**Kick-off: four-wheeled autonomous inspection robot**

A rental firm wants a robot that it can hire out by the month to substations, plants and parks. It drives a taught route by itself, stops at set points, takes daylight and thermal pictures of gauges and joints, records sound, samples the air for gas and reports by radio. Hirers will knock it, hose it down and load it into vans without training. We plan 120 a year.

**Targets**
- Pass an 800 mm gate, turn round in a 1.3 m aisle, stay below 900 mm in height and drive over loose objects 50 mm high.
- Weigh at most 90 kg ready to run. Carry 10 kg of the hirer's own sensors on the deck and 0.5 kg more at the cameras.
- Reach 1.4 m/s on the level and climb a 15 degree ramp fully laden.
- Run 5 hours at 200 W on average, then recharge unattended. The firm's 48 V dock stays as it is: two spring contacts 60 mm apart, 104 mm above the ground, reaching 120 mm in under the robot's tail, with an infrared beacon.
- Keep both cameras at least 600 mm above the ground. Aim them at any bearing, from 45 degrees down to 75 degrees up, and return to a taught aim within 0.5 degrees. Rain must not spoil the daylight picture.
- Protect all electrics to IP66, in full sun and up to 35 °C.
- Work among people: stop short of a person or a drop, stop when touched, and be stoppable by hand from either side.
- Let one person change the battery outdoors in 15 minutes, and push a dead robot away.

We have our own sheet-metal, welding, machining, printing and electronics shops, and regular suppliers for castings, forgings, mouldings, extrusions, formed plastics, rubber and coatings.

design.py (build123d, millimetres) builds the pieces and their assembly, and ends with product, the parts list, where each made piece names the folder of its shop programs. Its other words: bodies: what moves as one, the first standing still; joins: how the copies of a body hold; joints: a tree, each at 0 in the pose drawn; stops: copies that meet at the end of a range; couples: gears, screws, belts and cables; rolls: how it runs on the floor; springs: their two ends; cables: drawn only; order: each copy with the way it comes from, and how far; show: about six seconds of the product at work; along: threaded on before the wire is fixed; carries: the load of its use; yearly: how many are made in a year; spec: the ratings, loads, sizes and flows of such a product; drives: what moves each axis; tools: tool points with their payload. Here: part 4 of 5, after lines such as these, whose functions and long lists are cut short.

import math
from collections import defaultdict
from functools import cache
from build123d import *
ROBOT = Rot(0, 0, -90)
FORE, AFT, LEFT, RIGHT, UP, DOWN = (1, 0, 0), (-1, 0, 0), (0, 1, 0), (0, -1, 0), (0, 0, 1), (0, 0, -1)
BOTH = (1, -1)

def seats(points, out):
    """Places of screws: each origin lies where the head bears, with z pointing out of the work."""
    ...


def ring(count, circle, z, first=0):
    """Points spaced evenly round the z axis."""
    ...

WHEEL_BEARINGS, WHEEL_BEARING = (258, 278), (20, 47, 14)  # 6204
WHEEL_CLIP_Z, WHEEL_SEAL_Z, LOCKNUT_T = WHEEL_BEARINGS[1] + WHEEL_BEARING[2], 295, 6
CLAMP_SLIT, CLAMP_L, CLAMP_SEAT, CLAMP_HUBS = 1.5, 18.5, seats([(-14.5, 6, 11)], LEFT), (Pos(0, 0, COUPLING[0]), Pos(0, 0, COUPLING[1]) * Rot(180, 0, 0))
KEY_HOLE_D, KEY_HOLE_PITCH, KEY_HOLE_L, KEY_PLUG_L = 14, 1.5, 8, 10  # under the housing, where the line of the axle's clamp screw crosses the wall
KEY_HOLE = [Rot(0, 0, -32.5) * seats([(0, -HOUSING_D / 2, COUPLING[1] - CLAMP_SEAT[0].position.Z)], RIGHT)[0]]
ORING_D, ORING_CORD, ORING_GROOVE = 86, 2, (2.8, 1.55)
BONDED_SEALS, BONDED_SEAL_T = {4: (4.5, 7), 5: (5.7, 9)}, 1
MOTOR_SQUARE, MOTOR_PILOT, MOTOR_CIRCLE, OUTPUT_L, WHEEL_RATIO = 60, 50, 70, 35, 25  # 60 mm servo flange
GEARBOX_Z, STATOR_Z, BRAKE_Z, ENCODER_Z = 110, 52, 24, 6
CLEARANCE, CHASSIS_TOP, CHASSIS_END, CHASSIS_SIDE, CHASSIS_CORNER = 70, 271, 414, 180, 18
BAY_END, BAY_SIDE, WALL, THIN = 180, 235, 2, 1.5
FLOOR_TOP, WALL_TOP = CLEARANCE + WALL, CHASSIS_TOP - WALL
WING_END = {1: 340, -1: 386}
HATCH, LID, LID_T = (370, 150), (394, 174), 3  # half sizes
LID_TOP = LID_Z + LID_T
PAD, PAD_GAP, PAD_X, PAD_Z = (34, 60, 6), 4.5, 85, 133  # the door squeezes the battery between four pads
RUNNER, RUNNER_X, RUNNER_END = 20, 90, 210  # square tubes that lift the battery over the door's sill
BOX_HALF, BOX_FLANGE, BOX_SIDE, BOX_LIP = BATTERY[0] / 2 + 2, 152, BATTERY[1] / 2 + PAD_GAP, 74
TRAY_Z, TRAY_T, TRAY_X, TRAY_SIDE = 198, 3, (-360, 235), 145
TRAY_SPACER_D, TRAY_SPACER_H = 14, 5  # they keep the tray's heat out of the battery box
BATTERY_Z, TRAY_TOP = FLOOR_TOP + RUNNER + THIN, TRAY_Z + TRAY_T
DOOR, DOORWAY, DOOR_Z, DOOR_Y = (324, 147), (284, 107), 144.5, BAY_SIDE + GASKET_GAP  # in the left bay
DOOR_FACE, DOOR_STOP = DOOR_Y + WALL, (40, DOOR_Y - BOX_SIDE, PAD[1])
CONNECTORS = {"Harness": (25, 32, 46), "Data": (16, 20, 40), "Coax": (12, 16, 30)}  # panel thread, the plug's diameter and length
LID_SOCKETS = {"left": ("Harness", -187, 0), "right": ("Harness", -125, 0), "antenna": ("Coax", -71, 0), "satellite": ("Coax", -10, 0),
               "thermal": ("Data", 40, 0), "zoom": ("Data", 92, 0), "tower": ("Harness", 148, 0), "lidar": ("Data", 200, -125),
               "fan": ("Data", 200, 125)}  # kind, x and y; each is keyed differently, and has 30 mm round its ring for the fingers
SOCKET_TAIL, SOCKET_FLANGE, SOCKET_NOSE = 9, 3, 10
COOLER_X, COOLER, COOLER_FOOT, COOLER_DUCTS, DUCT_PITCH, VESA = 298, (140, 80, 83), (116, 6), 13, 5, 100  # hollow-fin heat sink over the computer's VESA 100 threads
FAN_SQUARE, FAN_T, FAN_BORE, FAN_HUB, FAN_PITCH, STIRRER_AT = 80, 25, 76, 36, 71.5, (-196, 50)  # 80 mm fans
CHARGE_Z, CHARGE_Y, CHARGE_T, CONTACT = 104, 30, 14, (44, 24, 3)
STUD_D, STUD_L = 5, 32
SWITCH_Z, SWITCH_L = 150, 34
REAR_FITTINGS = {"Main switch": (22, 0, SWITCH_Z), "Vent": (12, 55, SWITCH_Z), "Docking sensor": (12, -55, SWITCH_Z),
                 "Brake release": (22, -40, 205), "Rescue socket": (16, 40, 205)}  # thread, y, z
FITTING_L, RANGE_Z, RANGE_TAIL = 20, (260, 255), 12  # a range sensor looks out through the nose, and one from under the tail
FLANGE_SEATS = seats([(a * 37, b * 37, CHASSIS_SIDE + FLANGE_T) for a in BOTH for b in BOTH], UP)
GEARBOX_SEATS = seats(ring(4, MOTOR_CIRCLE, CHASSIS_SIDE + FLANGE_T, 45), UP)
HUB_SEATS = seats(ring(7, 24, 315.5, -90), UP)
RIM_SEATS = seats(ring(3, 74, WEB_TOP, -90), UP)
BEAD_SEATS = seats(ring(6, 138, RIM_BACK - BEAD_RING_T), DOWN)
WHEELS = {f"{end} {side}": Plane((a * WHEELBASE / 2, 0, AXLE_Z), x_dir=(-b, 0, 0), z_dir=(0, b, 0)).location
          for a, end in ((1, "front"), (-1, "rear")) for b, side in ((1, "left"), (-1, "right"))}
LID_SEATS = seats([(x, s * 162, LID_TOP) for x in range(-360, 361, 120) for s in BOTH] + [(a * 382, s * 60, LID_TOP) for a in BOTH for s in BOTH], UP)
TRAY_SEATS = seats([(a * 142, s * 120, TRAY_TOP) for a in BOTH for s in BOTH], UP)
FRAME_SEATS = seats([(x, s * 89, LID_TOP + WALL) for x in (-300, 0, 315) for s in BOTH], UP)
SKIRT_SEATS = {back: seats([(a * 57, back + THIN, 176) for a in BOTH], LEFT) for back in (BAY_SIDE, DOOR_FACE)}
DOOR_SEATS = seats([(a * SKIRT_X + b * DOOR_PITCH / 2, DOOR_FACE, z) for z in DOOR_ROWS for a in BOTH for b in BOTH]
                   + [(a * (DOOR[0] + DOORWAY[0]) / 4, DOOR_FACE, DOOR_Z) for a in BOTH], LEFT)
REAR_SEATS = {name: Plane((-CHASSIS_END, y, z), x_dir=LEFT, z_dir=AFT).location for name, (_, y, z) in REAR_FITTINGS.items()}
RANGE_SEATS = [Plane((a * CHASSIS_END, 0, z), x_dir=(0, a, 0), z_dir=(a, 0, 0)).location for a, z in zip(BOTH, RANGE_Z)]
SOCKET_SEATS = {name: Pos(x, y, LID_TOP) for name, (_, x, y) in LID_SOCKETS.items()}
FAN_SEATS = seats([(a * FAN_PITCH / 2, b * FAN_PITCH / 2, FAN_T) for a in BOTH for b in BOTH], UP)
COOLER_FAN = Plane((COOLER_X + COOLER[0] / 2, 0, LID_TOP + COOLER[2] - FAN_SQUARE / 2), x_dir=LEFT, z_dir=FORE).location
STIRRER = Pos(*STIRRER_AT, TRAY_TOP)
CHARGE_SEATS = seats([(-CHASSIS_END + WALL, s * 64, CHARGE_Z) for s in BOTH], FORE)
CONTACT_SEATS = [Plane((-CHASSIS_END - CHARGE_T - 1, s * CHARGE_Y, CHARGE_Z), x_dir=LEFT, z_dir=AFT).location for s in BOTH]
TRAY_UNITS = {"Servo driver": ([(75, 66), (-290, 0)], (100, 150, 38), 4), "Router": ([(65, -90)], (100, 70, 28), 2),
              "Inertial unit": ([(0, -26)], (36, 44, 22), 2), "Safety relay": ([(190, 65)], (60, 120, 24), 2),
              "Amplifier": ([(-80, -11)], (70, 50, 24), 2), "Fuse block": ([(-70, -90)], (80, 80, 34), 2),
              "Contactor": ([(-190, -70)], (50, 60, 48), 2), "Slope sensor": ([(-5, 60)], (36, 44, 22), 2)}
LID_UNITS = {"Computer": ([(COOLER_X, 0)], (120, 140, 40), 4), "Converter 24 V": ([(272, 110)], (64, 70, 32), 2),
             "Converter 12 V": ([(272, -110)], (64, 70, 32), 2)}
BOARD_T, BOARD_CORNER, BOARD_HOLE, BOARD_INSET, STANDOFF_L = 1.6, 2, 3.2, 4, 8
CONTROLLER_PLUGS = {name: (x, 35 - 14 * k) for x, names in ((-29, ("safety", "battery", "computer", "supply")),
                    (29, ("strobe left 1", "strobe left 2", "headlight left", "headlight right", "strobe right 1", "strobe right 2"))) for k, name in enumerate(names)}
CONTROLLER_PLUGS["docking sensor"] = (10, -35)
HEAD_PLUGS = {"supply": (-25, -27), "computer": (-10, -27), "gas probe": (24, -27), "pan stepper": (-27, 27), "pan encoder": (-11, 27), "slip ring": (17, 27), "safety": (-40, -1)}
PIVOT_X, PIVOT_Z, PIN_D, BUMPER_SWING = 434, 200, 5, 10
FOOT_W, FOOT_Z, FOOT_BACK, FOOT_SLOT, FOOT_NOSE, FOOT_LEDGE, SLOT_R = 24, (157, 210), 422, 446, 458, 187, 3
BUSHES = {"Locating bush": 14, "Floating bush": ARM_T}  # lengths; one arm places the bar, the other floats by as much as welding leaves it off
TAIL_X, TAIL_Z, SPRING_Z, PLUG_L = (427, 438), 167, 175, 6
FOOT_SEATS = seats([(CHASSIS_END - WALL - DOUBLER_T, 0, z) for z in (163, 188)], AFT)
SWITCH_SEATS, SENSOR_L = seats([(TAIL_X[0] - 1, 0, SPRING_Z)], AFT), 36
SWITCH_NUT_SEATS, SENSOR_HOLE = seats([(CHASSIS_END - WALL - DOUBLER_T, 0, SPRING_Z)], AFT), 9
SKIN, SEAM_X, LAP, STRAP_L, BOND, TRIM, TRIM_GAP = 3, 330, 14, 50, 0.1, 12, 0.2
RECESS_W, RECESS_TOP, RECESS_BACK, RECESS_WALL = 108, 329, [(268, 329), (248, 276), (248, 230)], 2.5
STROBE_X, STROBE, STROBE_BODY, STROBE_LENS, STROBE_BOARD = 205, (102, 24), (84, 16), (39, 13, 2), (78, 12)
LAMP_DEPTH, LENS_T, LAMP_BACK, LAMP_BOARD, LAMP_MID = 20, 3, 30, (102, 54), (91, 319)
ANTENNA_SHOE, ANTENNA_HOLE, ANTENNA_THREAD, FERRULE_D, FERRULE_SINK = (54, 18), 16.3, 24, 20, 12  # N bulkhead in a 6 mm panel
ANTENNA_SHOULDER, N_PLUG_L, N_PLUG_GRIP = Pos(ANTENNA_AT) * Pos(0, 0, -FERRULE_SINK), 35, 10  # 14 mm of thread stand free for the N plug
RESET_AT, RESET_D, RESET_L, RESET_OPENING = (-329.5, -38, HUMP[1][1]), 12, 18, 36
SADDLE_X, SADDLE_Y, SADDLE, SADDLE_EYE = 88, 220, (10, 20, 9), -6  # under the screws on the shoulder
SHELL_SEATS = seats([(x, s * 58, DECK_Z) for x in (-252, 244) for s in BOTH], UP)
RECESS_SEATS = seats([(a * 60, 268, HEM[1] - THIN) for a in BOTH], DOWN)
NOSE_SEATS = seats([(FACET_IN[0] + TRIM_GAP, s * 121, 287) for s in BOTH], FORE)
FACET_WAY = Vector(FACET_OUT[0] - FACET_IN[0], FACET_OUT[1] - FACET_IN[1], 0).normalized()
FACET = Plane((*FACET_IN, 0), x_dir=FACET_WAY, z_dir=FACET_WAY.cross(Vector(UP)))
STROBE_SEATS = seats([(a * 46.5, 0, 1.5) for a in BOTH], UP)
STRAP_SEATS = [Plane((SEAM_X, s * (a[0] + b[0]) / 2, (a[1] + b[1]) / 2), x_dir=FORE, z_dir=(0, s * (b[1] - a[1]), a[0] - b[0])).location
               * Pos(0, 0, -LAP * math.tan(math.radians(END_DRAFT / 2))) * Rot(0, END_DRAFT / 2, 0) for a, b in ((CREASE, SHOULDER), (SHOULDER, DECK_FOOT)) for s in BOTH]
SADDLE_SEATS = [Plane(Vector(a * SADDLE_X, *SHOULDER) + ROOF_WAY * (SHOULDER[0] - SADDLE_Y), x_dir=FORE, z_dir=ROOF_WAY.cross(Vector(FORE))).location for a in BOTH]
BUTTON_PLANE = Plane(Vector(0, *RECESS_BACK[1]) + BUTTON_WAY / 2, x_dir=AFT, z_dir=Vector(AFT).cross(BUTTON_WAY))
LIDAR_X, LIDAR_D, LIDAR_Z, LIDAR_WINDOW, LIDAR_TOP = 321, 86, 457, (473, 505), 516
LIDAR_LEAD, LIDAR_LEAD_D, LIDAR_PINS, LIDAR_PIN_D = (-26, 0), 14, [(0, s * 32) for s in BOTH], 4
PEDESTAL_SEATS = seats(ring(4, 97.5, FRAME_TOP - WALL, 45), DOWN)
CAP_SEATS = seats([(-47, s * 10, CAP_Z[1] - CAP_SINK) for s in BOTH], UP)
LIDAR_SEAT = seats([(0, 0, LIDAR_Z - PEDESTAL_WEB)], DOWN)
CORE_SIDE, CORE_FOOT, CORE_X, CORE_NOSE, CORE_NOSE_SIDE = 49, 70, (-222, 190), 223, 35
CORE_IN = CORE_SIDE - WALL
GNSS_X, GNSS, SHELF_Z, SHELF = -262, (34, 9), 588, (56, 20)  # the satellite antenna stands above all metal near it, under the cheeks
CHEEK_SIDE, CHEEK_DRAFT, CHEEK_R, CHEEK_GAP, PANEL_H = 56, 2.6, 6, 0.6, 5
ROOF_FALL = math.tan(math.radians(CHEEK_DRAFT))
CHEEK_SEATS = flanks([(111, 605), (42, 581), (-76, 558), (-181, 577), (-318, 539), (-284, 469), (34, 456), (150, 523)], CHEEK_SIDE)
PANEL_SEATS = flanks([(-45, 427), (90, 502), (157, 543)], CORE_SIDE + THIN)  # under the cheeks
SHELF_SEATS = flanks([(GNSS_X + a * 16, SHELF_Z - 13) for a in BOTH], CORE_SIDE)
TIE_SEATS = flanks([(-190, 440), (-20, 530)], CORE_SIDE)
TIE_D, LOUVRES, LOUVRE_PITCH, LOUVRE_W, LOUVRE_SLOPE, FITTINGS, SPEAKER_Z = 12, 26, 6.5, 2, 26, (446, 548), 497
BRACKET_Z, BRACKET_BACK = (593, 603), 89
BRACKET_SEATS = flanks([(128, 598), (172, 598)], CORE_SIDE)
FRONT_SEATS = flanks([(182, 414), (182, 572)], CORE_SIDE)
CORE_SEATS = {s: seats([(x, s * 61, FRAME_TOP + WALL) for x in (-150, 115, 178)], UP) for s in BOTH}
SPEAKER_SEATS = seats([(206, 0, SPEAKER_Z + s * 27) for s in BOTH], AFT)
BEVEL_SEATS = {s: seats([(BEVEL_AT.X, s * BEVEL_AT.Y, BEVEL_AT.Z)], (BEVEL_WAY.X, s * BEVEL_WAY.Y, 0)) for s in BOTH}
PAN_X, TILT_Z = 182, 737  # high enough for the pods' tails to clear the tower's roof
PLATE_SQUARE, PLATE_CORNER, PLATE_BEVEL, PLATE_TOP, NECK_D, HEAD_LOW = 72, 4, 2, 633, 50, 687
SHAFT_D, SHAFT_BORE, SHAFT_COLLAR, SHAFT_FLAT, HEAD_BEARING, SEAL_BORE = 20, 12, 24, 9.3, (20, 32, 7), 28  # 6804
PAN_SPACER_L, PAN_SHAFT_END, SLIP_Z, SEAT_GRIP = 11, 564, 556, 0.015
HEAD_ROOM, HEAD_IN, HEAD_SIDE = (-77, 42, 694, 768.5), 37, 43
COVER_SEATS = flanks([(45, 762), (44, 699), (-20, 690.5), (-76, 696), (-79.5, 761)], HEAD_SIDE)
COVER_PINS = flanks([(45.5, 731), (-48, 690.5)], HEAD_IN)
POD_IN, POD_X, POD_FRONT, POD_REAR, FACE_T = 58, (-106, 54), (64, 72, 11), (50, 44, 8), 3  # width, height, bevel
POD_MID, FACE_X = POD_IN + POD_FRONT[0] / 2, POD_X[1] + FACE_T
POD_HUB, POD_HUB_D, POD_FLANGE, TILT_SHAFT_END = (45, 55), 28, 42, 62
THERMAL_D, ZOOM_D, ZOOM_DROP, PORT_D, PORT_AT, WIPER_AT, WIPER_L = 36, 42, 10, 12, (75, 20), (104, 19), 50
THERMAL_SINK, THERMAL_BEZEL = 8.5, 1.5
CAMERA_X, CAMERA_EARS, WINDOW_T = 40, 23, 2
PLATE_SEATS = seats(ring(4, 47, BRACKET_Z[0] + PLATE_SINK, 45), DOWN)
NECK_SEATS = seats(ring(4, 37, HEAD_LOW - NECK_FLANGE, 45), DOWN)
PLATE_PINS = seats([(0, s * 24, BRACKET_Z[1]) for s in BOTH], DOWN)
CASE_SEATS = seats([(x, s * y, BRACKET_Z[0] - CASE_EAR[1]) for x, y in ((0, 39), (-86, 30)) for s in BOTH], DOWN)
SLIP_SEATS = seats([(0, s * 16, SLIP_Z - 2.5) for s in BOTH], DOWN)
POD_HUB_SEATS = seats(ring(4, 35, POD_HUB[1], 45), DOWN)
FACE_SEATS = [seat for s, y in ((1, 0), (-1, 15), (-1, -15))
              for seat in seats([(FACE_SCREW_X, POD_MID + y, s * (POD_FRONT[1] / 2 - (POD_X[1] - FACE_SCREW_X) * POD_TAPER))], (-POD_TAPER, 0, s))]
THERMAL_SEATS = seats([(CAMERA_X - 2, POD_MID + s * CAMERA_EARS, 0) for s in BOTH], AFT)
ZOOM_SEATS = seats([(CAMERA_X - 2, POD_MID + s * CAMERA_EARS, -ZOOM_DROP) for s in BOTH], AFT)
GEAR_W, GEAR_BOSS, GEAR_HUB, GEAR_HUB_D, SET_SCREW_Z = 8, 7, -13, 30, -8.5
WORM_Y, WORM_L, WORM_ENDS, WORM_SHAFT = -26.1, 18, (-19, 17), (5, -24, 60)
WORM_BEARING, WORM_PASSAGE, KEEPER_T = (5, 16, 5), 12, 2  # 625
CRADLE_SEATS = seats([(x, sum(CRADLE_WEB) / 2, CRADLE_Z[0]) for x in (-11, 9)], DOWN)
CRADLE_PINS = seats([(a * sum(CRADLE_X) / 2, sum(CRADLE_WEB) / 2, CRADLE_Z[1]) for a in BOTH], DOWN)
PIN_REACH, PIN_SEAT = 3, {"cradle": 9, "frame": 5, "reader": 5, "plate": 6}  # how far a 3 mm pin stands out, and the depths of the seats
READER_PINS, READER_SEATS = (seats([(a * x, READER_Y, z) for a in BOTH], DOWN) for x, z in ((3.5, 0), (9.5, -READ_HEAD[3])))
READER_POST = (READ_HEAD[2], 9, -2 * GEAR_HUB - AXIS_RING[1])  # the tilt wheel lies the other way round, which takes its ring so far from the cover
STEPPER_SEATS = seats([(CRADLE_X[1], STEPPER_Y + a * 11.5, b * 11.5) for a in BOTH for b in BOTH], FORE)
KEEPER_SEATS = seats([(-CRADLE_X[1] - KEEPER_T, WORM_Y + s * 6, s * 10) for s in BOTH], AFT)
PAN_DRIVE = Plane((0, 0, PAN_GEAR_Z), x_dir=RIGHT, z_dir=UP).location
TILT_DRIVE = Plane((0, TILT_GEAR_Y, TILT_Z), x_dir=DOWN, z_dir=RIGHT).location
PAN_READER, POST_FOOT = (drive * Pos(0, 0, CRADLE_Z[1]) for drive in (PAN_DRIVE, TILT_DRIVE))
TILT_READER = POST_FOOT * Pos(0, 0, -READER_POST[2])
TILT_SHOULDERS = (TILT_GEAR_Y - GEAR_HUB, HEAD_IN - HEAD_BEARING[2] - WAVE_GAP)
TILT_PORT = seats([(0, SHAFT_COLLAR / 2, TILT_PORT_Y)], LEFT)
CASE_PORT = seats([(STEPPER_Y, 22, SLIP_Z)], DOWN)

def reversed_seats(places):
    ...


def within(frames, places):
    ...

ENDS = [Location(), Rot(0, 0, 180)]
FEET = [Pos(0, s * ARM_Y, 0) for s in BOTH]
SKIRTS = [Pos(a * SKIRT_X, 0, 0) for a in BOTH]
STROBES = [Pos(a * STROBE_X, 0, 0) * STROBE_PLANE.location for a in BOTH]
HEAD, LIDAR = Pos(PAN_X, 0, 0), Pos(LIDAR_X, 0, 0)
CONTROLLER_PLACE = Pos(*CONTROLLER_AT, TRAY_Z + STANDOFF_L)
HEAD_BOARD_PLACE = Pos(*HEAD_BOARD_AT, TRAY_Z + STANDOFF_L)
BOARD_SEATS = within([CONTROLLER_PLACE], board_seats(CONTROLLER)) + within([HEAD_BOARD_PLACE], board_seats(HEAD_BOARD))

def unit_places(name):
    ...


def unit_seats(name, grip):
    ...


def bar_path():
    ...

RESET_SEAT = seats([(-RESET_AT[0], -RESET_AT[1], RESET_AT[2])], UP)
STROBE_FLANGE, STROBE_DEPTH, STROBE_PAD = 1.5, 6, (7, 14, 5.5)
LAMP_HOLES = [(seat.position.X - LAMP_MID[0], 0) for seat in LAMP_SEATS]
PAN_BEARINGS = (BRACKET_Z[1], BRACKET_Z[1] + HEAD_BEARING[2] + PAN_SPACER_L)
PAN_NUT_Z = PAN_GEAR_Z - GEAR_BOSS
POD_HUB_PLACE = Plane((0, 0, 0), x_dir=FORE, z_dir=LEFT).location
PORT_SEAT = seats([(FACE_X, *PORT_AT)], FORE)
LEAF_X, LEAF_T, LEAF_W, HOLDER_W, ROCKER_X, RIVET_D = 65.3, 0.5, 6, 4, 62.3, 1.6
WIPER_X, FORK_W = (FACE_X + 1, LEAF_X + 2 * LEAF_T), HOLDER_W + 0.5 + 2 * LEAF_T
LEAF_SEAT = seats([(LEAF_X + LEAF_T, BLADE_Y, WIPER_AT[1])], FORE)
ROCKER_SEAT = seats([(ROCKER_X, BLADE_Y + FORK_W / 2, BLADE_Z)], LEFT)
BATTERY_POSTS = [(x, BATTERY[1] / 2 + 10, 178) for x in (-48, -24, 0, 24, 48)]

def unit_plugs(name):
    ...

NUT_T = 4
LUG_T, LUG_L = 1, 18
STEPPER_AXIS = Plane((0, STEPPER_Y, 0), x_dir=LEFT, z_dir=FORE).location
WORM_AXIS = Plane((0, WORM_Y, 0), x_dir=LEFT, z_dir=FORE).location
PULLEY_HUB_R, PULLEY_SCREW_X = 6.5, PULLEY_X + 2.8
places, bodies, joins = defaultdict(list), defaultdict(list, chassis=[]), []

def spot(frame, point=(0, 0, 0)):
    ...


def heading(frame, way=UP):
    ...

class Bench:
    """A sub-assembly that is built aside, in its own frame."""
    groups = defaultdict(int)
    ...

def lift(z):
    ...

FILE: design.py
def fit_chassis(robot):
    """Stitch-welded with MIG and seam-sealed; the axle plates are welded all round, the battery box by plugs."""
    floor = robot.put("Floor")
    runners = [robot.put("Battery runner", Pos(a * RUNNER_X, 0, FLOOR_TOP + RUNNER / 2) * Rot(90, 0, 0), weld=floor) for a in BOTH]
    bench = Bench()
    battery_box = bench.put("Battery box")
    bench.clinch(5, TRAY_SEATS, TRAY_T + TRAY_SPACER_H + THIN, battery_box)
    robot.take("battery box", bench, UP, 140)
    joins.extend([battery_box, runner, "weld"] for runner in runners)
    walls, bays = {}, []
    for a, end, turn in zip(BOTH, ("front", "rear"), ENDS):
        bench = Bench()
        walls[a] = bench.put(f"{end.title()} wall")
        for s, side in zip(BOTH, ("left", "right")):
            bench.put("Axle plate", WHEELS[f"{end} {side}"], (0, -s, 0), weld=walls[a])
        for foot in FEET:
            bench.put("Wall doubler", turn * foot, UP, 210, weld=walls[a])
        robot.take("wall", bench, UP, 210)
        joins.append([walls[a], floor, "weld"])
    for s, turn in zip(BOTH, ENDS):
        bench = Bench(turn)
        if s > 0:
            bays.append(bench.put("Door bay"))
            bench.clinch(5, DOOR_SEATS, DOOR_FACE - BAY_SIDE + THIN, bays[-1], "Blind nut")
        else:
            bays.append(bench.put("Side bay"))
            bench.clinch(4, within(SKIRTS, SKIRT_SEATS[BAY_SIDE]), 2 * THIN, bays[-1], "Blind nut")
        robot.take("side bay", bench, (0, s, 0))
        joins.extend([bays[-1], other, "weld"] for other in (floor, *walls.values()))
    bench = Bench()
    top = bench.put("Top frame")
    bench.clinch(5, LID_SEATS, LID_TOP - WALL_TOP, top, "Blind nut")
    robot.take("top frame", bench)
    joins.extend([top, other, "weld"] for other in (*bays, *walls.values()))
    for a, end in zip(BOTH, ("Front", "Rear")):
        for s, turn, bay in zip(BOTH, ENDS, bays):
            wing_name = robot.put(f"{end} wing", Pos(a * (BAY_END + WING_END[a] - THIN) / 2, 0, 0) * turn, (0, s, 0), 140, weld=[top, walls[a], bay])
            robot.put("Wing cap", Pos(a * (WING_END[a] - THIN / 2), 0, 0) * turn, (0, s, 0), 140, weld=[wing_name, walls[a], top])


STUD_BACKS = reversed_seats([seat * lift(-CHARGE_T - WALL - 2) for seat in CONTACT_SEATS])
LUG_SEATS = [back * lift(1 + NUT_T) * Rot(0, 0, 90 * s) for back, s in zip(STUD_BACKS, BOTH)]


def fit_end_walls(robot):
    """The charging current runs from pad to stud to lug through metal alone: the lug is gripped between two nuts."""
    bench = Bench()
    block = bench.put("Charge block")
    bench.screw("Insert M5x8", [seat * lift(-WALL) for seat in CHARGE_SEATS], press=block)
    for seat in CONTACT_SEATS:
        contact = Bench()
        pad_name = contact.put("Charge contact", seat)
        contact.screw("Contact stud", [seat], travel=STUD_L + 4, solder=pad_name)
        bench.take("contact", contact, AFT, 40)
    bench.screw("Washer M5", STUD_BACKS, travel=20)
    bench.screw("Panel nut M5", [back * lift(1) for back in STUD_BACKS], travel=20)
    robot.take("charge block", bench, AFT)
    joins.append([block, "Rear wall-1", "glue"])  # bedded in sealant, like its contacts
    robot.screw("Button screw M5x10", CHARGE_SEATS, hatch=True)
    robot.screw("Ring lug", LUG_SEATS, hatch=True)
    robot.screw("Panel nut M5", [back * lift(1 + NUT_T + LUG_T) for back in STUD_BACKS], hatch=True)
    for name, (size, _, _) in REAR_FITTINGS.items():
        robot.panel_part(name, f"Panel nut M{size}", REAR_SEATS[name], WALL, hatch=True)
    for seat in RANGE_SEATS:
        robot.panel_part("Range sensor", "Panel nut M8", seat, WALL, hatch=True)


def fit_bumper(robot, end, turn):
    body, base = f"{end} bumper", Bench(turn)
    base.steps = robot.steps
    feet = [base.put("Bumper foot", foot, FORE, glue=f"{end.title()} wall-1") for foot in FEET]  # bedded in sealant
    base.screw("Bonded seal M5", within(FEET, FOOT_SEATS), hatch=True)
    base.screw("Cap screw M5x16", [seat * lift(BONDED_SEAL_T) for seat in within(FEET, FOOT_SEATS)], hatch=True)
    switches = base.screw("Bumper switch", within(FEET, SWITCH_SEATS), hatch=True)
    joins.extend([switch, foot, "glue"] for switch, foot in zip(switches, feet))  # thread sealant, since the thread leads into the chassis
    base.screw("Panel nut M8", within(FEET, SWITCH_NUT_SEATS), hatch=True)
    bench = Bench(turn, body)
    bar = bench.put("Bumper bar")
    for foot, (bush, length) in zip(FEET, BUSHES.items()):
        arm = bench.put("Bumper arm", foot, AFT, weld=bar)
        bench.screw(bush, within([foot], seats([(PIVOT_X, -length / 2, PIVOT_Z)], LEFT)), travel=20, press=arm)
    bench.put("Slide tape", way=FORE, glue=bar)
    path = [Vector(p) for p in bar_path()]
    for tip, before in (path[:2], path[:1:-1]):
        bench.screw("Tube plug", seats([tip], tip - before), travel=20, press=bar)
    base.take("bumper", bench, UP, 120)
    for foot, name in zip(FEET, feet):
        way = (0, math.copysign(1, foot.position.Y), 0)
        base.screw("Pivot pin", [foot * seats([(PIVOT_X, -way[1] * FOOT_W / 2, PIVOT_Z)], way)[0]], travel=FOOT_W + 4, press=name)
        base.put("Bumper spring", foot * seats([(TAIL_X[1], 0, SPRING_Z)], FORE)[0], FORE, 30)
        base.screw("Spring plug", [foot * Plane((FOOT_NOSE, 0, SPRING_Z), x_dir=LEFT, z_dir=FORE).location], travel=20)


def fit_coupling_hub(bench, place, way, shaft, body):
    """It goes on up to the shaft's shoulder with its screw slack, which is then tightened to 10 N m; on the axle, through the housing's plug hole."""
    hub = Bench(bench.frame * place, body)
    joins.append([hub.put("Coupling hub"), shaft, "clamp"])
    hub.screw("Cap screw M6x16", CLAMP_SEAT)
    bench.take("coupling hub", hub, way, 90)


def fit_wheel(robot, name, frame):
    wheel, base, unit = name + " wheel", Bench(frame), Bench(frame)
    base.steps = robot.steps
    housing = unit.put("Bearing housing")
    rings = [unit.bearing("Wheel bearing", lift(WHEEL_BEARINGS[0]), UP, 60, wheel)]
    unit.put("Housing spacer")
    unit.put("Axle spacer", body=wheel)
    rings.append(unit.bearing("Wheel bearing", lift(WHEEL_BEARINGS[1]), UP, 40, wheel))
    unit.put("Housing circlip", lift(WHEEL_CLIP_Z))
    unit.put("Axle seal", lift(WHEEL_SEAL_Z), press=housing)
    shaft = Bench(frame, wheel)
    axle = shaft.put("Axle")
    shaft.put("Key", way=FORE, press=axle)
    unit.take("axle", shaft)
    joins.extend([inner, axle, "press"] for inner in rings)
    unit.put("Locknut", lift(WHEEL_BEARINGS[0] - LOCKNUT_T), DOWN, 90, wheel, glue=axle)  # thread locker
    fit_coupling_hub(unit, CLAMP_HUBS[1], DOWN, axle, wheel)
    unit.put("Coupling spider", way=DOWN, body=wheel)
    motor = Bench(frame)
    output = motor.copy("Gearbox output", body=wheel)
    motor.step([*map(motor.copy, ("Gearbox", "Wheel motor stator", "Wheel brake", "Wheel encoder")), output, motor.copy("Wheel motor rotor", body=name + " rotor")])
    fit_coupling_hub(motor, CLAMP_HUBS[0], UP, output, wheel)
    unit.take("gearmotor", motor, DOWN, 60)
    unit.screw("Bonded seal M5", GEARBOX_SEATS)
    unit.screw("Cap screw M5x20", [seat * lift(BONDED_SEAL_T) for seat in GEARBOX_SEATS], travel=24)
    unit.screw("Housing plug", [KEY_HOLE[0] * lift(KEY_PLUG_L / 2)], glue=housing)  # thread sealant
    unit.put("Flange seal", lift(CHASSIS_SIDE + ORING_GROOVE[1] / 2), DOWN, 190)
    base.take("drive", unit, UP, 200)
    base.screw("Cap screw M6x20", FLANGE_SEATS)
    hub = base.put("Hub", body=wheel)
    base.screw("Cap screw M4x16", HUB_SEATS, wheel)
    if name.startswith("rear"):
        base.put("Hub cap", body=wheel, glue=hub)
    bench = Bench(frame, wheel)
    rim = bench.put("Rim")
    bench.put("Tyre", way=DOWN, travel=90, press=rim)
    bench.put("Bead ring", way=DOWN)
    bench.screw("Button screw M4x12", BEAD_SEATS)
    base.take("wheel", bench)
    base.screw("Button screw M6x12", RIM_SEATS, wheel)


def fit_electrics(robot):
    for a in BOTH:
        robot.put("Battery pad", Plane((a * PAD_X, -BOX_SIDE, PAD_Z), x_dir=FORE, z_dir=LEFT).location, LEFT, 420, glue="Battery box-1")
    bench = Bench()
    tray = bench.put("Tray")
    bench.screw(f"Standoff M3x{STANDOFF_L}", [seat * lift(-BOARD_T - STANDOFF_L) for seat in BOARD_SEATS], press=tray)
    bench.clinch(4, within([STIRRER], FAN_SEATS), FAN_T + TRAY_T, tray)
    for name in TRAY_UNITS:
        for place in unit_places(name):
            bench.put(name, place)
        bench.screw("Button screw M4x8", unit_seats(name, TRAY_T))
    bench.put("Fan", STIRRER)
    bench.screw("Cap screw M4x35", within([STIRRER], FAN_SEATS))
    bench.put("Controller board", CONTROLLER_PLACE)
    bench.put("Head board", HEAD_BOARD_PLACE)
    bench.screw("Button screw M3x6", BOARD_SEATS)
    robot.screw("Tray spacer", [seat * lift(-TRAY_T - TRAY_SPACER_H) for seat in TRAY_SEATS], travel=90)
    robot.take("tray", bench)
    robot.screw("Button screw M5x12", TRAY_SEATS)


def fit_lid(robot):
    """The lid is left bare under the heat sink and the hot units, which lie on heat-conducting paste."""
    robot.put("Lid gasket", glue="Top frame-1")
    robot.screw("Lid stop", [seat * lift(CHASSIS_TOP - LID_TOP) for seat in LID_SEATS])
    bench = Bench()
    lid = bench.put("Lid")
    bench.clinch(5, FRAME_SEATS, WALL + LID_T, lid, "Blind nut")
    for name, (kind, _, _) in LID_SOCKETS.items():
        bench.panel_part(f"{kind} socket", f"Panel nut M{CONNECTORS[kind][0]}", SOCKET_SEATS[name], LID_T)
    bench.put("Heat sink", glue=lid)  # bedded in heat-conducting silicone, which seals the holes under it
    for name in LID_UNITS:
        grip, length = (LID_T + COOLER_FOOT[1], 16) if name == "Computer" else (LID_T, 10)
        bench.put(name, unit_places(name)[0], DOWN)
        bench.screw("Bonded seal M4", unit_seats(name, grip))
        bench.screw(f"Cap screw M4x{length}", unit_seats(name, grip + BONDED_SEAL_T))
    bench.put("Fan", COOLER_FAN, FORE)
    bench.screw("Cap screw M4x35", within([COOLER_FAN], FAN_SEATS))
    robot.take("lid", bench)
    robot.screw("Button screw M5x12", LID_SEATS)


def fit_battery(robot):
    """It slides in and out between the left wheels."""
    robot.put("Battery", way=LEFT, travel=520)
    robot.put("Door gasket", way=LEFT, glue="Door bay-1")
    robot.screw("Lid stop", [seat * lift(BAY_SIDE - DOOR_FACE) for seat in DOOR_SEATS])
    bench = Bench()
    door = bench.put("Battery door")
    bench.clinch(4, within(SKIRTS, SKIRT_SEATS[DOOR_FACE]), THIN + WALL, door, "Blind nut")
    for a in BOTH:
        stop = bench.put("Door stop", Pos(a * PAD_X, (BOX_SIDE + DOOR_Y) / 2, PAD_Z), RIGHT, weld=door)
        bench.put("Battery pad", Plane((a * PAD_X, BOX_SIDE, PAD_Z), x_dir=FORE, z_dir=RIGHT).location, RIGHT, glue=stop)
    robot.take("door", bench, LEFT, 200)
    robot.screw("Button screw M5x10", DOOR_SEATS)


def plug_in(robot, *names):
    """Each plug goes straight down onto its socket in the lid, with nothing above it."""
    for name in names:
        robot.put(f"{LID_SOCKETS[name][0]} plug", SOCKET_SEATS[name], UP, 250)


def fit_deck(robot):
    for s, turn, piece, back in zip(BOTH, ENDS, ("Door skirt", "Skirt"), (DOOR_FACE, BAY_SIDE)):
        for place in within([turn], SKIRTS):
            robot.put(piece, place, (0, s, 0), 120)
            robot.screw("Button screw M4x8", within([place], SKIRT_SEATS[back]))
    mount = Bench(LIDAR)
    mount.put("Lidar pedestal")
    mount.step([mount.copy(piece) for piece in ("Lidar base", "Lidar window", "Lidar top")], UP, 80)
    mount.screw("Cap screw M6x12", LIDAR_SEAT, travel=70)
    mount.put("Lidar cap")
    mount.screw("Countersunk screw M3x16", CAP_SEATS)
    bench = Bench()
    frame = bench.put("Deck frame")
    bench.clinch(5, CORE_SEATS[1] + CORE_SEATS[-1], 2 * WALL, frame)
    bench.clinch(4, SHELL_SEATS, SKIN + WALL, frame)
    bench.take("lidar", mount)
    bench.screw("Button screw M4x12", within([LIDAR], PEDESTAL_SEATS))
    robot.take("deck frame", bench)
    robot.screw("Button screw M5x10", FRAME_SEATS)
    plug_in(robot, "lidar", "fan")


def on_facet(side, along, z, depth):
    """A place behind the left or right corner of the nose, facing out."""
    point = FACET.from_local_coords((along, z, -depth))
    return Plane((point.X, side * point.Y, point.Z), x_dir=(FACET_WAY.X, side * FACET_WAY.Y, 0), z_dir=(FACET.z_dir.X, side * FACET.z_dir.Y, 0)).location


ANTENNA_JACK = ANTENNA_SHOULDER * lift(-ANTENNA_THREAD) * Rot(180, 0, 0)


def fit_shell(robot):
    """The formed ends are bonded to the formed middle over butt straps."""
    shell, front = Bench(), Bench()
    middle, nose = shell.put("Shell middle"), front.put("Nose")
    straps = [[shell.put("Seam strap", turn * seat, heading(ROBOT.inverse() * turn, FORE), 30, glue=middle) for seat in STRAP_SEATS] for turn in ENDS]
    for s, side in zip(BOTH, ("left", "right")):
        behind = heading(ROBOT.inverse() * on_facet(s, 0, 0, 0), DOWN)
        lamp = Bench()
        bezel = lamp.put(f"Lamp bezel {side}")
        lamp.put("Lamp lens", on_facet(s, 0, 0, LAMP_DEPTH + LENS_T / 2) * Rot(90 - 90 * s, 0, 0), behind, glue=bezel)
        board = on_facet(s, *LAMP_MID, LAMP_BACK + BOARD_T)
        lamp.put("Lamp board", board, behind, glue=bezel)  # it closes the lamp, bedded and coated in silicone
        lamp.screw("Tapping screw 2.9x9.5", within([board], seats([(*p, 0) for p in LAMP_HOLES], DOWN)))
        front.take("headlight", lamp, AFT, 130)
        joins.append([bezel, nose, "glue"])
    front.screw("Tapping screw 2.9x9.5", NOSE_SEATS)
    shell.take("nose", front, FORE)
    joins.extend([nose, strap, "glue"] for strap in straps[0])
    tail = shell.put("Tail", ENDS[1], AFT, glue=straps[1])
    hump = shell.put("Hump", ENDS[1], glue=[middle, tail])
    shell.screw("Reset button", within(ENDS[1:], RESET_SEAT), travel=25, glue=hump)  # bedded in sealant
    for seat in within(ENDS, SADDLE_SEATS):
        shell.put("Cable saddle", seat, DOWN, 160)
    shell.screw("Tapping screw 2.9x9.5", within(ENDS, SADDLE_SEATS))
    shell.put("Antenna foot", ENDS[1], glue=tail)
    shell.put("Antenna shoe", ENDS[1], DOWN, 140, glue=tail)
    for turn in ENDS:
        recess = Bench(turn)
        name = recess.put("Button recess")
        button = BUTTON_PLANE.location
        recess.step([recess.copy("Stop button", button), recess.copy("Stop cap", button)], BUTTON_PLANE.z_dir, 50)
        recess.screw("Panel nut M22", [button * lift(-RECESS_WALL) * Rot(180, 0, 0)], travel=40)
        shell.take("stop button", recess, DOWN, 130)
        joins.append([name, middle, "glue"])
        for place in within([turn], STROBES):
            for seat in within([place], STROBE_SEATS):
                shell.put("Strobe pad", seat * lift(-STROBE_FLANGE - SKIN - BOND), heading(ROBOT.inverse() * place, DOWN), 20, glue=middle)
            strobe = Bench(place)  # its board is potted in silicone
            frame = strobe.put("Strobe frame")
            strobe.put("Strobe board", lift(1.5 - STROBE_DEPTH), glue=frame)
            forward = 1 if heading(ROBOT.inverse() * place, FORE)[0] > 0 else -1
            for colour, a in (("Red", forward), ("Blue", -forward)):
                strobe.put(f"{colour} strobe lens", Pos(a * (STROBE_LENS[0] / 2 + 0.05), 0, 0), glue=frame)
            shell.take("strobe", strobe, heading(ROBOT.inverse() * place), 30)
            shell.screw("Tapping screw 2.2x9.5", within([place], STROBE_SEATS))
    shell.panel_part("Antenna", "Panel nut M16", ANTENNA_SHOULDER, ANTENNA_SHOE[1] - FERRULE_SINK)  # sealant fills the cup round its ferrule
    shell.screw("Antenna plug", [ANTENNA_JACK], travel=20)
    robot.take("shell", shell, UP, 320)
    robot.screw("Button screw M4x8", SHELL_SEATS)
    robot.screw("Tapping screw 2.9x9.5", within(ENDS, RECESS_SEATS))
    plug_in(robot, "left", "right", "antenna")


def worm_drive(frame, body, axis):
    """A stepper, a 2:1 belt and a worm on one cradle."""
    bench, worm, rotor = Bench(frame, body), axis + " worm", axis + " rotor"
    cradle = bench.put("Worm cradle")
    rings = [bench.bearing("Worm bearing", WORM_AXIS * lift(WORM_ENDS[1]), AFT, 60, worm, cradle)]
    spindle = Bench(frame, worm)
    shaft = spindle.put("Dowel {}x{}".format(*WORM_SHAFT[::2]), WORM_AXIS * lift(WORM_SHAFT[1] + 1))
    spindle.put("Worm", WORM_AXIS, AFT, glue=shaft)  # retaining compound
    bench.take("worm", spindle, AFT, 80)
    rings.append(bench.bearing("Worm bearing", WORM_AXIS * lift(WORM_ENDS[0] - WORM_BEARING[2]), AFT, 20, worm, cradle))
    joins.extend([inner, shaft, "press"] for inner in rings)  # the pin is m6, drawn at its nominal size
    bench.put("Bearing keeper", way=AFT)
    bench.screw("Button screw M3x8", KEEPER_SEATS)
    bench.step([bench.copy("Stepper", STEPPER_AXIS), bench.copy("Stepper encoder", STEPPER_AXIS), bench.copy("Stepper rotor", STEPPER_AXIS, rotor)], AFT, 70)
    bench.screw("Cap screw M2.5x10", STEPPER_SEATS)
    for piece, place, turning in (("Large pulley", WORM_AXIS, worm), ("Small pulley", STEPPER_AXIS, rotor)):
        bench.put(piece, place, FORE, 30, turning)
        bench.screw("Set screw M3x4", within([place], seats([(0, PULLEY_HUB_R, PULLEY_SCREW_X)], LEFT)), turning)
    bench.step([bench.copy("Belt")], in_place="wound")
    return bench


def fit_worm_wheel(bench, place, way, body):
    wheel = Bench(bench.frame * place, body)
    name = wheel.put("Worm wheel")
    wheel.put("Encoder ring", lift(GEAR_HUB), DOWN, 10, glue=name)  # retaining compound
    bench.take("worm wheel", wheel, way, 80)
    bench.screw("Set screw M4x5", within([place], seats([(0, SHAFT_FLAT + 5, SET_SCREW_Z)], LEFT)), body)


def fit_worm_drive(bench, place, body, axis):
    """The worm is slid into mesh, and two pins then fix the centre distance. The mesh is packed with lithium-complex EP grease."""
    bench.take(axis + " drive", worm_drive(HEAD * place, body, axis), AFT, 90)
    bench.screw("Dowel 3x12", [place * pin * lift(-PIN_REACH) for pin in CRADLE_PINS], travel=36, press=f"Worm cradle-{len(places['Worm cradle'])}")
    bench.screw("Cap screw M4x35", within([place], CRADLE_SEATS))


TILT_AXIS = lift(TILT_Z) * POD_HUB_PLACE

def head():
    """The left cover goes on last, once the slip ring's lead and those of the tilt shaft are plugged into the junction."""
    shaft = Bench(HEAD, "tilt")
    tilt_shaft = shaft.put("Tilt shaft", TILT_AXIS)
    fit_worm_wheel(shaft, TILT_DRIVE, RIGHT, "tilt")
    shaft.screw("Grommet", within([TILT_AXIS], TILT_PORT), glue=tilt_shaft)
    covers = {}
    for s, side in zip(BOTH, ("left", "right")):
        covers[s] = Bench(HEAD, "pan")
        cover = covers[s].put(f"Head cover {side}")
        axis = seats([(0, 0, TILT_Z)], (0, s, 0))[0]
        inner = covers[s].bearing("Head bearing", axis * lift(HEAD_IN - HEAD_BEARING[2]), (0, -s, 0), 20, "tilt", cover)
        covers[s].put("Tilt seal", axis * lift(HEAD_SIDE - 4), (0, s, 0), press=cover)
    joins.append([inner, tilt_shaft, "glue"])  # the right bearing locates the shaft, with weak retaining compound; the left one floats on a wave spring
    covers[-1].take("tilt shaft", shaft, LEFT)
    fit_worm_drive(covers[-1], TILT_DRIVE, "pan", "tilt")
    post = Bench(HEAD * POST_FOOT, "pan")
    name = post.put("Reader post")
    ends = reversed_seats(READER_PINS) + within([lift(-READER_POST[2])], READER_PINS)
    post.screw("Dowel 3x8", [pin * lift(-PIN_SEAT["reader"]) for pin in ends], press=name)
    covers[-1].take("reader post", post, LEFT)
    covers[-1].put("Read head", TILT_READER, LEFT, 80)  # on both axes the gap is checked with a feeler while the drive lies open
    covers[-1].screw("Cap screw M3x35", within([TILT_READER], READER_SEATS))
    housing = Bench(HEAD, "pan")
    frame = housing.put("Head frame")
    housing.screw("Dowel 3x8", [pin * lift(-PIN_SEAT["frame"]) for pin in COVER_PINS[1] + COVER_PINS[-1]], press=frame)
    pan_shaft = housing.put("Pan shaft", way=DOWN)
    housing.screw("Countersunk screw M4x16", NECK_SEATS, travel=70)
    housing.put("Head junction", way=LEFT, glue=frame)
    housing.take("head cover", covers[-1], RIGHT, 120)  # both covers and the neck lie on flange sealant
    housing.screw("Button screw M3x12", COVER_SEATS[-1])
    plate = Bench(HEAD)
    name = plate.put("Head plate")
    plate.bearing("Head bearing", lift(PAN_BEARINGS[1]), DOWN, 40, "pan")
    plate.put("Plate spacer", lift(PAN_BEARINGS[1] - PAN_SPACER_L), DOWN)
    plate.put("Pan spacer", lift(PAN_BEARINGS[1] - PAN_SPACER_L), DOWN, body="pan")
    plate.bearing("Head bearing", lift(PAN_BEARINGS[0]), DOWN, 20, "pan")
    plate.put("Pan seal", lift(PLATE_TOP - 4), press=name)
    plate.put("Plate seal", lift(BRACKET_Z[1] + ORING_GROOVE[1] / 2), DOWN, 10)
    plate.put("Head collar", glue=name)  # bedded in sealant
    bench = Bench(HEAD)
    bracket = bench.put("Head bracket")
    bench.screw("Dowel 4x12", [pin * lift(-PIN_SEAT["plate"]) for pin in reversed_seats(PLATE_PINS)], press=bracket)
    bench.screw("Dowel 3x8", [PAN_READER * pin * lift(-PIN_SEAT["reader"]) for pin in READER_PINS], press=bracket)
    bench.take("head plate", plate)
    bench.screw("Cap screw M5x16", PLATE_SEATS, travel=30)
    bench.take("head housing", housing)
    bench.put("Pan spacer", lift(PAN_BEARINGS[0] - PAN_SPACER_L), DOWN, body="pan")
    fit_worm_wheel(bench, PAN_DRIVE * Rot(0, 180, 0), DOWN, "pan")
    bench.put("Locknut", lift(PAN_NUT_Z - LOCKNUT_T), DOWN, 20, "pan", glue=pan_shaft)  # thread locker
    bench.step([bench.copy("Read head", PAN_READER)], path=[[0, 0, -PIN_REACH - 0.5], spot(Location(), Vector(FORE) * 40)])
    bench.screw("Cap screw M3x12", within([PAN_READER], READER_SEATS))
    fit_worm_drive(bench, PAN_DRIVE, "chassis", "pan")
    case = Bench(HEAD)
    name = case.put("Gear case")
    case.screw("Grommet", CASE_PORT, glue=name)  # filled with silicone round its leads
    bench.take("gear case", case, DOWN)
    joins.append([name, bracket, "glue"])  # bedded in flange sealant, like the slip ring
    bench.screw("Button screw M4x12", CASE_SEATS)
    bench.step([bench.copy("Slip ring"), bench.copy("Slip ring rotor", body="pan")], DOWN)
    joins.append(["Slip ring rotor-1", pan_shaft, "glue"])  # a bead of silicone, which also shuts the bore
    bench.screw("Tapping screw 2.9x9.5", SLIP_SEATS)
    bench.put("Wave spring", TILT_AXIS * lift(TILT_SHOULDERS[1]), LEFT, body="tilt")
    bench.take("head cover", covers[1], LEFT, 60)
    bench.screw("Button screw M3x12", COVER_SEATS[1], "pan")
    return bench


def fit_tower(robot):
    plates = {}
    for s, side in zip(BOTH, ("left", "right")):
        plates[s] = Bench()
        name = plates[s].put(f"Tower plate {side}")
        plates[s].screw("Cheek post", [seat * lift(CORE_IN - CHEEK_SIDE) for seat in CHEEK_SEATS[s]], press=name)
        plates[s].clinch(3, PANEL_SEATS[s], THIN + WALL, name)
    core = plates[1]
    for seat in TIE_SEATS[1]:
        core.put("Tower tie", seat * lift(-CORE_SIDE), RIGHT)
    core.screw("Button screw M4x12", TIE_SEATS[1])
    shelf = Bench()
    shelf.clinch(4, SHELF_SEATS[1] + SHELF_SEATS[-1], 2 * WALL, shelf.put("Antenna shelf"))
    shelf.panel_part("Satellite antenna", "Panel nut M12", Pos(GNSS_X, 0, SHELF_Z), WALL)
    core.take("antenna shelf", shelf, RIGHT)
    core.screw("Button screw M4x8", SHELF_SEATS[1])
    core.take("tower plate", plates[-1], RIGHT)
    core.screw("Button screw M4x12", TIE_SEATS[-1])
    core.screw("Button screw M4x8", SHELF_SEATS[-1])
    front = Bench()
    front.put("Tower front")
    for piece, z in zip(("Gas probe", "Microphone"), FITTINGS):
        front.panel_part(piece, "Panel nut M8", seats([(CORE_NOSE, 0, z)], FORE)[0], SKIN)
    front.put("Loudspeaker", way=AFT)
    front.screw("Tapping screw 2.9x9.5", SPEAKER_SEATS)
    core.take("head", head())
    core.screw("Button screw M4x10", BRACKET_SEATS[1] + BRACKET_SEATS[-1])
    core.take("tower front", front, FORE)
    core.screw("Tapping screw 2.9x9.5", FRONT_SEATS[1] + FRONT_SEATS[-1])
    plug_in(robot, "satellite", "thermal", "zoom", "tower")  # their leads are long enough for the tower to wait beside the deck
    robot.take("tower", core, UP, 150)
    robot.screw("Button screw M5x8", CORE_SEATS[1] + CORE_SEATS[-1])
    for s, side in zip(BOTH, ("left", "right")):
        robot.put("Tower panel", Pos(0, (s - 1) * (CORE_SIDE + THIN / 2), 0), (0, s, 0))
        robot.screw("Button screw M3x6", PANEL_SEATS[s])
        robot.put(f"Tower cheek {side}", way=(0, s, -ROOF_FALL), travel=100)
        robot.screw("Flange screw M3x8", CHEEK_SEATS[s])
        robot.screw("Flange screw M3x10", BEVEL_SEATS[s])


PODS = {1: HEAD * lift(TILT_Z), -1: HEAD * lift(TILT_Z) * Rot(180, 0, 0)}


def wiper():
    blade = Bench(PODS[1], "wiper blade")
    holder = blade.put("Blade holder")
    blade.put("Wiper blade", way=AFT, glue=holder)
    bench = Bench(PODS[1], "wiper")
    bench.put("Wiper arm")
    bench.take("blade", blade, AFT, 20)
    bench.screw(f"Rivet {RIVET_D}x{FORK_W}", ROCKER_SEAT)
    return bench


def fit_pod(robot, side):
    """The empty pod goes onto the shaft; the leads are drawn out of its mouth and plugged in, and the face closes it."""
    pod = Bench(PODS[side], "tilt")
    pod.put("Pod")
    pod.put("Pod seal", POD_HUB_PLACE * lift(POD_IN + ORING_GROOVE[0] / 2), RIGHT)
    pod.put("Pod hub", POD_HUB_PLACE, RIGHT)
    pod.screw("Button screw M3x8", within([POD_HUB_PLACE], POD_HUB_SEATS))
    robot.take("pod", pod, (0, side, 0))
    pod.steps = robot.steps
    pod.screw("Set screw M4x5", seats([(SHAFT_FLAT + 5, sum(POD_HUB) / 2, 0)], FORE))
    face = Bench(PODS[side], "tilt")
    along = lambda y, z, x: seats([(x, y, z)], FORE)[0]
    if side > 0:
        name = face.put("Daylight face")
        face.put("Daylight window", along(POD_MID, -ZOOM_DROP, FACE_X - WINDOW_T), FORE, glue=name)
        face.put("Illuminator", PORT_SEAT[0], FORE, glue=name)
        face.step([face.copy("Wiper motor"), face.copy("Wiper shaft", body="wiper")], AFT, 40)
        joins.append(["Wiper motor-1", name, "glue"])
        face.put("Wiper hub", way=FORE, body="wiper", glue="Wiper shaft-1")
        face.take("wiper", wiper(), FORE, 30)
        face.screw("Tapping screw 2.2x6.5", LEAF_SEAT, "wiper")
    else:
        name = face.put("Thermal face")
        face.put("Thermal window", along(POD_MID, 0, FACE_X - THERMAL_SINK), FORE, glue=name)
    face.put("Zoom camera" if side > 0 else "Thermal camera", way=AFT)  # on heat-conducting paste
    face.screw("Button screw M3x8", ZOOM_SEATS if side > 0 else THERMAL_SEATS)
    face.step([face.copy("Face seal")], in_place="opened")  # stretched over the spigot
    pod.take("pod face", face, FORE)
    pod.screw("Countersunk screw M3x8", FACE_SEATS)


def fit_robot():
    robot = Bench()
    fit_chassis(robot)
    fit_end_walls(robot)
    for end, turn in zip(("front", "rear"), ENDS):
        fit_bumper(robot, end, turn)
    for name, frame in WHEELS.items():
        fit_wheel(robot, name, frame)
    fit_electrics(robot)
    fit_lid(robot)
    fit_battery(robot)
    fit_deck(robot)
    fit_shell(robot)
    fit_tower(robot)
    for side in BOTH:
        fit_pod(robot, side)
    return robot.steps


order = fit_robot()


def copies(piece, shape):
    return [place * shape for place in places[piece]]


# ---- Harness
# 48 V, 4 A on a round and 55 A peak: battery with its 60 A fuse > main switch > breaker block; 50 A > contactor > both servo drivers, 7.5 A > each converter.
# The breakers are electronic and reset with the main switch, so no fuse under the lid is ever changed.
# Battery leads are 6 mm2, those of the drivers 4 mm2. The charging contacts go to a port of the battery that keeps them dead off the dock.
# 24 V, 10 A: converter > computer, safety relay, head board and both fans.
# 12 V, 10 A: converter > controller board, router, lidar, inertial unit and amplifier.
# 5 V, 0.5 A: regulator on the head board > both stepper encoders and both read heads, 0.3 A in all.
# Wheels: each motor (13 A peak, and 18 in slow turns with a wheel lifted), brake and encoder has its own cable to its channel of the front or the rear servo driver.
# Stop: either button > safety relay > contactor coil, the 24 V that holds the brakes open, and the head board's motor rail (pan, tilt and wiper).
# All seven drives stay off until the button is released and the reset button on the hump is pressed.
# Bumpers: a pressed bar brakes the wheels and bars travel toward its own end only, so the robot backs off by itself.
# Speed: the safety relay reads the wheel encoders through the drivers. It allows 1.57 m/s only forward with 1 m clear ahead of lidar and range sensor,
# and 0.15 m/s otherwise, from which the robot stops in 9 mm, inside the bar's 10 mm of overtravel. Either range sensor stops it at a drop.
# When the slope sensor finds it heading down by more than 3 degrees, these limits are 0.8 and 0.1 m/s.
# The front range sensor sees the ground from 0.3 to 1.2 m ahead of the bar, wider than the tyres; a stop from full speed takes 0.4 m in the wet.
# Rescue: the keyed brake release opens the four brakes with the contactor off, on 24 V from the rescue socket alone; the robot then rolls by hand.
# The rescue battery that plugs in there also wakes the safety relay, and has a hand switch on its lead that closes the brakes when let go.
# Controller board: switches two headlights and four strobes, reads the battery and the safety relay, and feeds and reads the docking sensor.
# CAN runs from the computer to that board, the drivers and the head board.
# Head board: pan stepper, pan encoders and gas probe; through slip ring and junction, tilt stepper, tilt encoders, wiper, illuminator and 12 V for both cameras.
# Each axis has an encoder on its stepper and one on its worm wheel, on one bus; the second closes the loop, so play in the mesh doesn't shift a preset.
# Computer: inertial unit with the satellite antenna; by USB the amplifier, which drives the loudspeaker and feeds and reads the microphone.
# Router: computer, lidar, rod antenna and a port for each camera.
# Heat: computer and converters lose 57 W through the lid to its heat sink and fan; the fan on the tray stirs the rest to the walls. Both fans run on the dock too.
BEND_DIAMETERS, LOW_RUN, HIGH_RUN, RISER_Y, END_RISER, UNDER_SHELL = 3.3, 247, 259, 160, 372, 350
HUNG_RUN, UNDER_UNITS, FRONT_RISER, OVER_COOLER = 230, 215, 229, 378
LOOP_X, LOOP_Y, LOOP_W = 100, -205, 44  # service loops in the right bay
SLACK_X, SLACK_Z = 80, (440, TIE_SEATS[1][1].position.Z + TIE_D / 2 + 2.6)  # service loops hang from the tower's upper tie, strapped to it with cable ties
LEADS_IN_SOCKET = {"left": 4, "right": 5, "tower": 6, "lidar": 2}
RED, PLAIN, DATA = "red rubber", "black rubber", "blue rubber"
cables, taken = [], defaultdict(int)


def cable(d, *route, finish=PLAIN):
    """Corner points, rounded to the cable's bend; a body's name among them hands the rest over to that body."""
    body, points = "chassis", []
    for item in route:
        if isinstance(item, str):
            body = item
        else:
            points.append((body, Vector(item)))
    ways = [(b[1] - a[1]).normalized() for a, b in zip(points, points[1:])]
    marks = [(*points[0], ways[0])]
    for (body, corner), before, after in zip(points[1:], ways, ways[1:]):
        back = BEND_DIAMETERS * d * math.tan(math.radians(before.get_angle(after)) / 2)
        marks += [(body, corner - before * back, before), (body, corner + after * back, after)]
    marks.append((*points[-1], ways[-1]))
    cables.append({"d": d, "finish": finish, "through": [[body, spot(Location(), point), heading(Location(), way)] for body, point, way in marks]})


def lead_out(frame, point, way, length):
    """A terminal and the corner in front of it."""
    return [(frame * Pos(Vector(point) + Vector(way) * k)).position for k in (0, length)]


def socket(unit, level=LOW_RUN, k=0, number=None):
    """The next free socket of a unit, or the one of that number."""
    if number is None:
        number, taken[unit, k] = taken[unit, k], taken[unit, k] + 1
    mouth = (unit_places(unit)[k] * Pos(unit_plugs(unit)[number])).position
    return [mouth, Vector(mouth.X, mouth.Y, HUNG_RUN if unit in LID_UNITS else level)]


def controller_plug(name, level=LOW_RUN):
    return lead_out(CONTROLLER_PLACE, (*CONTROLLER_PLUGS[name], BOARD_T), UP, level - CONTROLLER_PLACE.position.Z - BOARD_T)


def head_plug(name, level=LOW_RUN):
    return lead_out(HEAD_BOARD_PLACE, (*HEAD_PLUGS[name], BOARD_T), UP, level - HEAD_BOARD_PLACE.position.Z - BOARD_T)


def link(d, start, end, *between, finish=PLAIN):
    cable(d, *start, *between, *reversed(end), finish=finish)


def service_loop(start, end):
    """It lets the lid be lifted and stood on its edge."""
    near = max(-LOOP_X, min(LOOP_X, start[1].X))
    return [(x, LOOP_Y, LOW_RUN) for x in (near, near + math.copysign(LOOP_W, end[1].X - near))]


def to_lid(d, start, unit, finish=PLAIN):
    """From the tray to a unit that hangs under the lid."""
    end = socket(unit)
    link(d, start, end, *service_loop(start, end), (BAY_END - 20, -TRAY_SIDE, LOW_RUN), end[1] + Vector(AFT) * 34, finish=finish)


def through_lid(d, start, name, end, *between, top=UNDER_SHELL, finish=PLAIN):
    """Two leads: one to a socket in the lid, with a loop if it comes from the tray, and one on from the plug."""
    size, _, length = CONNECTORS[LID_SOCKETS[name][0]]
    count = LEADS_IN_SOCKET.get(name, 1)
    x, y, _ = ring(count, size / 2 * (count > 1), 0)[taken[name]]
    taken[name] += 1
    tail = lead_out(SOCKET_SEATS[name], (x, y, -SOCKET_TAIL), DOWN, LID_TOP - SOCKET_TAIL - start[1].Z)
    link(d, start, tail, *service_loop(start, tail) * (start[1].Z != HUNG_RUN), finish=finish)
    link(d, lead_out(SOCKET_SEATS[name], (x, y, length), UP, top - LID_TOP - length), end, *between, finish=finish)


def up_tower(d, start, name, end, *between, finish=PLAIN):
    """The lead first runs away from its load and doubles back, so that it can be plugged with the tower off."""
    x, y = -math.copysign(SLACK_X, end[0].X), 7 * taken["slack"] - 28
    taken["slack"] += 1
    through_lid(d, start, name, end, *((x, y, z) for z in SLACK_Z), (-x / 2, y, SLACK_Z[1]), *between, top=SLACK_Z[0], finish=finish)


def battery_post(k, length):
    return lead_out(Location(), BATTERY_POSTS[k], LEFT, length)


def wire_power():
    switch = [lead_out(Location(), (SWITCH_L - CHASSIS_END, s * 5, SWITCH_Z), FORE, 16.6) for s in BOTH]
    link(5, battery_post(0, 20), switch[0], (BATTERY_POSTS[0][0], 190, 222), (-168, 162, 222), (-168, 162, 187), (-220, 5, 187), (switch[0][1].X, 5, 187), finish=RED)
    link(5, switch[1], socket("Fuse block", HIGH_RUN), (switch[1][1].X, -5, HIGH_RUN), finish=RED)
    link(5, socket("Fuse block"), socket("Contactor"), (-208, -130, LOW_RUN), finish=RED)
    link(5, battery_post(1, 20), socket("Fuse block", HIGH_RUN), (BATTERY_POSTS[1][0], 190, LOW_RUN), (-60, 140, LOW_RUN), (-150, 110, HIGH_RUN))
    for k in range(2):
        link(4, socket("Contactor", HIGH_RUN), socket("Servo driver", HIGH_RUN, k, 6), finish=RED)
        link(4, socket("Fuse block", HIGH_RUN), socket("Servo driver", HIGH_RUN, k, 7))
        link(4, socket("Safety relay", HIGH_RUN), socket("Servo driver", HIGH_RUN, k, 5))
        to_lid(4, socket("Servo driver", HIGH_RUN, k, 8), "Computer", DATA)
    for k, (seat, finish) in enumerate(zip(LUG_SEATS, (RED, PLAIN))):
        lug, x, bay = lead_out(seat, (0, -LUG_L, 3), RIGHT, 18), -168 + 10 * k, 202 + 10 * k
        link(4, lug, battery_post(2 + k, bay - BATTERY_POSTS[0][1]),
             (-360, lug[1].Y, 83), (x, lug[1].Y, 83), (x, bay, 83), (x, bay, 215), (BATTERY_POSTS[2 + k][0], bay, 215), finish=finish)
    link(4, battery_post(4, 20), controller_plug("battery"), (BATTERY_POSTS[4][0], 190, LOW_RUN), (140, 140, LOW_RUN), finish=DATA)
    for name in ("Converter 12 V", "Converter 24 V"):
        to_lid(5, socket("Fuse block"), name)
    link(5, socket("Converter 24 V"), socket("Computer"))
    to_lid(4, socket("Safety relay", HIGH_RUN), "Converter 24 V")
    to_lid(2.5, lead_out(STIRRER, (FAN_SQUARE / 2 - 4, -26, FAN_T), UP, HIGH_RUN - TRAY_TOP - FAN_T), "Converter 24 V")
    fan = lead_out(COOLER_FAN, (FAN_SQUARE / 2, 26, FAN_T / 2), FORE, 15)
    through_lid(2.5, socket("Converter 24 V"), "fan", fan, (FRONT_RISER, fan[1].Y, fan[1].Z))
    to_lid(5, controller_plug("supply"), "Converter 12 V")
    to_lid(4, controller_plug("computer", HIGH_RUN), "Computer", DATA)
    for name in ("Router", "Inertial unit", "Amplifier"):
        to_lid(4, socket(name), "Converter 12 V")
        to_lid(5, socket(name, HIGH_RUN), "Computer", DATA)
    link(4, socket("Safety relay", HIGH_RUN), socket("Contactor", HIGH_RUN))
    link(3, socket("Safety relay"), controller_plug("safety"))
    to_lid(4, socket("Safety relay", HIGH_RUN), "Computer", DATA)
    link(4, socket("Safety relay", HIGH_RUN), head_plug("safety", HIGH_RUN))
    link(3, socket("Slope sensor", HIGH_RUN), socket("Safety relay", HIGH_RUN, number=21))


def from_end_wall(seat, length, end):
    """A fitting's lead climbs behind its wall; at the front it first passes under the computer."""
    tail = (seat * lift(length)).position
    x = math.copysign(END_RISER, tail.X)
    climb = [(x, HIGH_RUN)] if x < 0 else [(x, UNDER_UNITS), (FRONT_RISER, UNDER_UNITS), (FRONT_RISER, HIGH_RUN)]
    link(3.5, [tail], end, *((u, tail.Y, z) for u, z in [(x, tail.Z), *climb][abs(climb[0][1] - tail.Z) < 10:]))


def wire_wheels():
    for frame in WHEELS.values():
        x, rear, side = min(frame.position.X, FRONT_RISER - 20), frame.position.X < 0, heading(ROBOT.inverse() * frame)[1]
        for k, (d, z0, z1, shift) in enumerate(((7, STATOR_Z, GEARBOX_Z, 0), (4, BRAKE_Z, STATOR_Z, 14), (5, ENCODER_Z, BRAKE_Z, -14))):
            plug = lead_out(frame, (0, MOTOR_SQUARE / 2 - 4, (z0 + z1) / 2), LEFT, 26)
            number = k if (side < 0) != rear else -1 - k
            link(d, plug, socket("Servo driver", 253, rear, number), *((x + shift, side * RISER_Y, z) for z in (plug[1].Z, 253)), finish="orange rubber" if k == 0 else PLAIN)
    for seat in within(within(ENDS, FEET), SWITCH_SEATS):
        from_end_wall(seat, SENSOR_L, socket("Safety relay", HIGH_RUN))
    for name in ("Brake release", "Rescue socket"):
        from_end_wall(REAR_SEATS[name], -FITTING_L, socket("Safety relay", HIGH_RUN))
    from_end_wall(REAR_SEATS["Docking sensor"], -FITTING_L, controller_plug("docking sensor", HIGH_RUN))
    for seat in RANGE_SEATS:
        from_end_wall(seat, -RANGE_TAIL, socket("Safety relay", HIGH_RUN))


def wire_shell():
    for s, turn, side in zip(BOTH, ENDS, ("left", "right")):
        window = (-95, s * 110, UNDER_SHELL)
        through_lid(3.5, socket("Safety relay"), side, lead_out(turn * BUTTON_PLANE.location, (0, 0, -32), DOWN, 25), window)
        for k, (place, saddle) in enumerate(zip(within([turn], STROBES), within([turn], SADDLE_SEATS))):
            eye = (saddle * Pos(0, SADDLE_EYE - 1, -SKIN - SADDLE[2] / 2)).position
            through_lid(3, controller_plug(f"strobe {side} {k + 1}"), side, lead_out(place, (0, 0, 1.5 - STROBE_DEPTH), DOWN, 25), window,
                        *((eye.X * share, eye.Y, eye.Z) for share in (0.5, 1.4)))
        lamp = lead_out(on_facet(s, *LAMP_MID, LAMP_BACK + BOARD_T), (0, 0, 0), DOWN, 40)
        through_lid(3.5, controller_plug(f"headlight {side}"), side, lamp, window, (250, s * 120, UNDER_SHELL))
    through_lid(3, socket("Safety relay"), "right", lead_out(Pos(*RESET_AT), (0, 0, -RESET_L), DOWN, RESET_AT[2] - RESET_L - UNDER_SHELL))
    through_lid(4, socket("Router"), "antenna", lead_out(ANTENNA_JACK, (0, 0, N_PLUG_L - N_PLUG_GRIP), UP, 25), (-75, -125, 340), top=340)
    for s, (unit, d, finish) in zip(BOTH, (("Converter 12 V", 4, PLAIN), ("Router", 5, DATA))):
        through_lid(d, socket(unit), "lidar", lead_out(LIDAR, (LIDAR_LEAD[0], s * 3, LIDAR_Z - 10), DOWN, LIDAR_Z - 10 - OVER_COOLER),
                    *((LID_SOCKETS["lidar"][1] + s * 4, y, z) for y, z in ((-60, UNDER_SHELL), (-15, OVER_COOLER))), finish=finish)
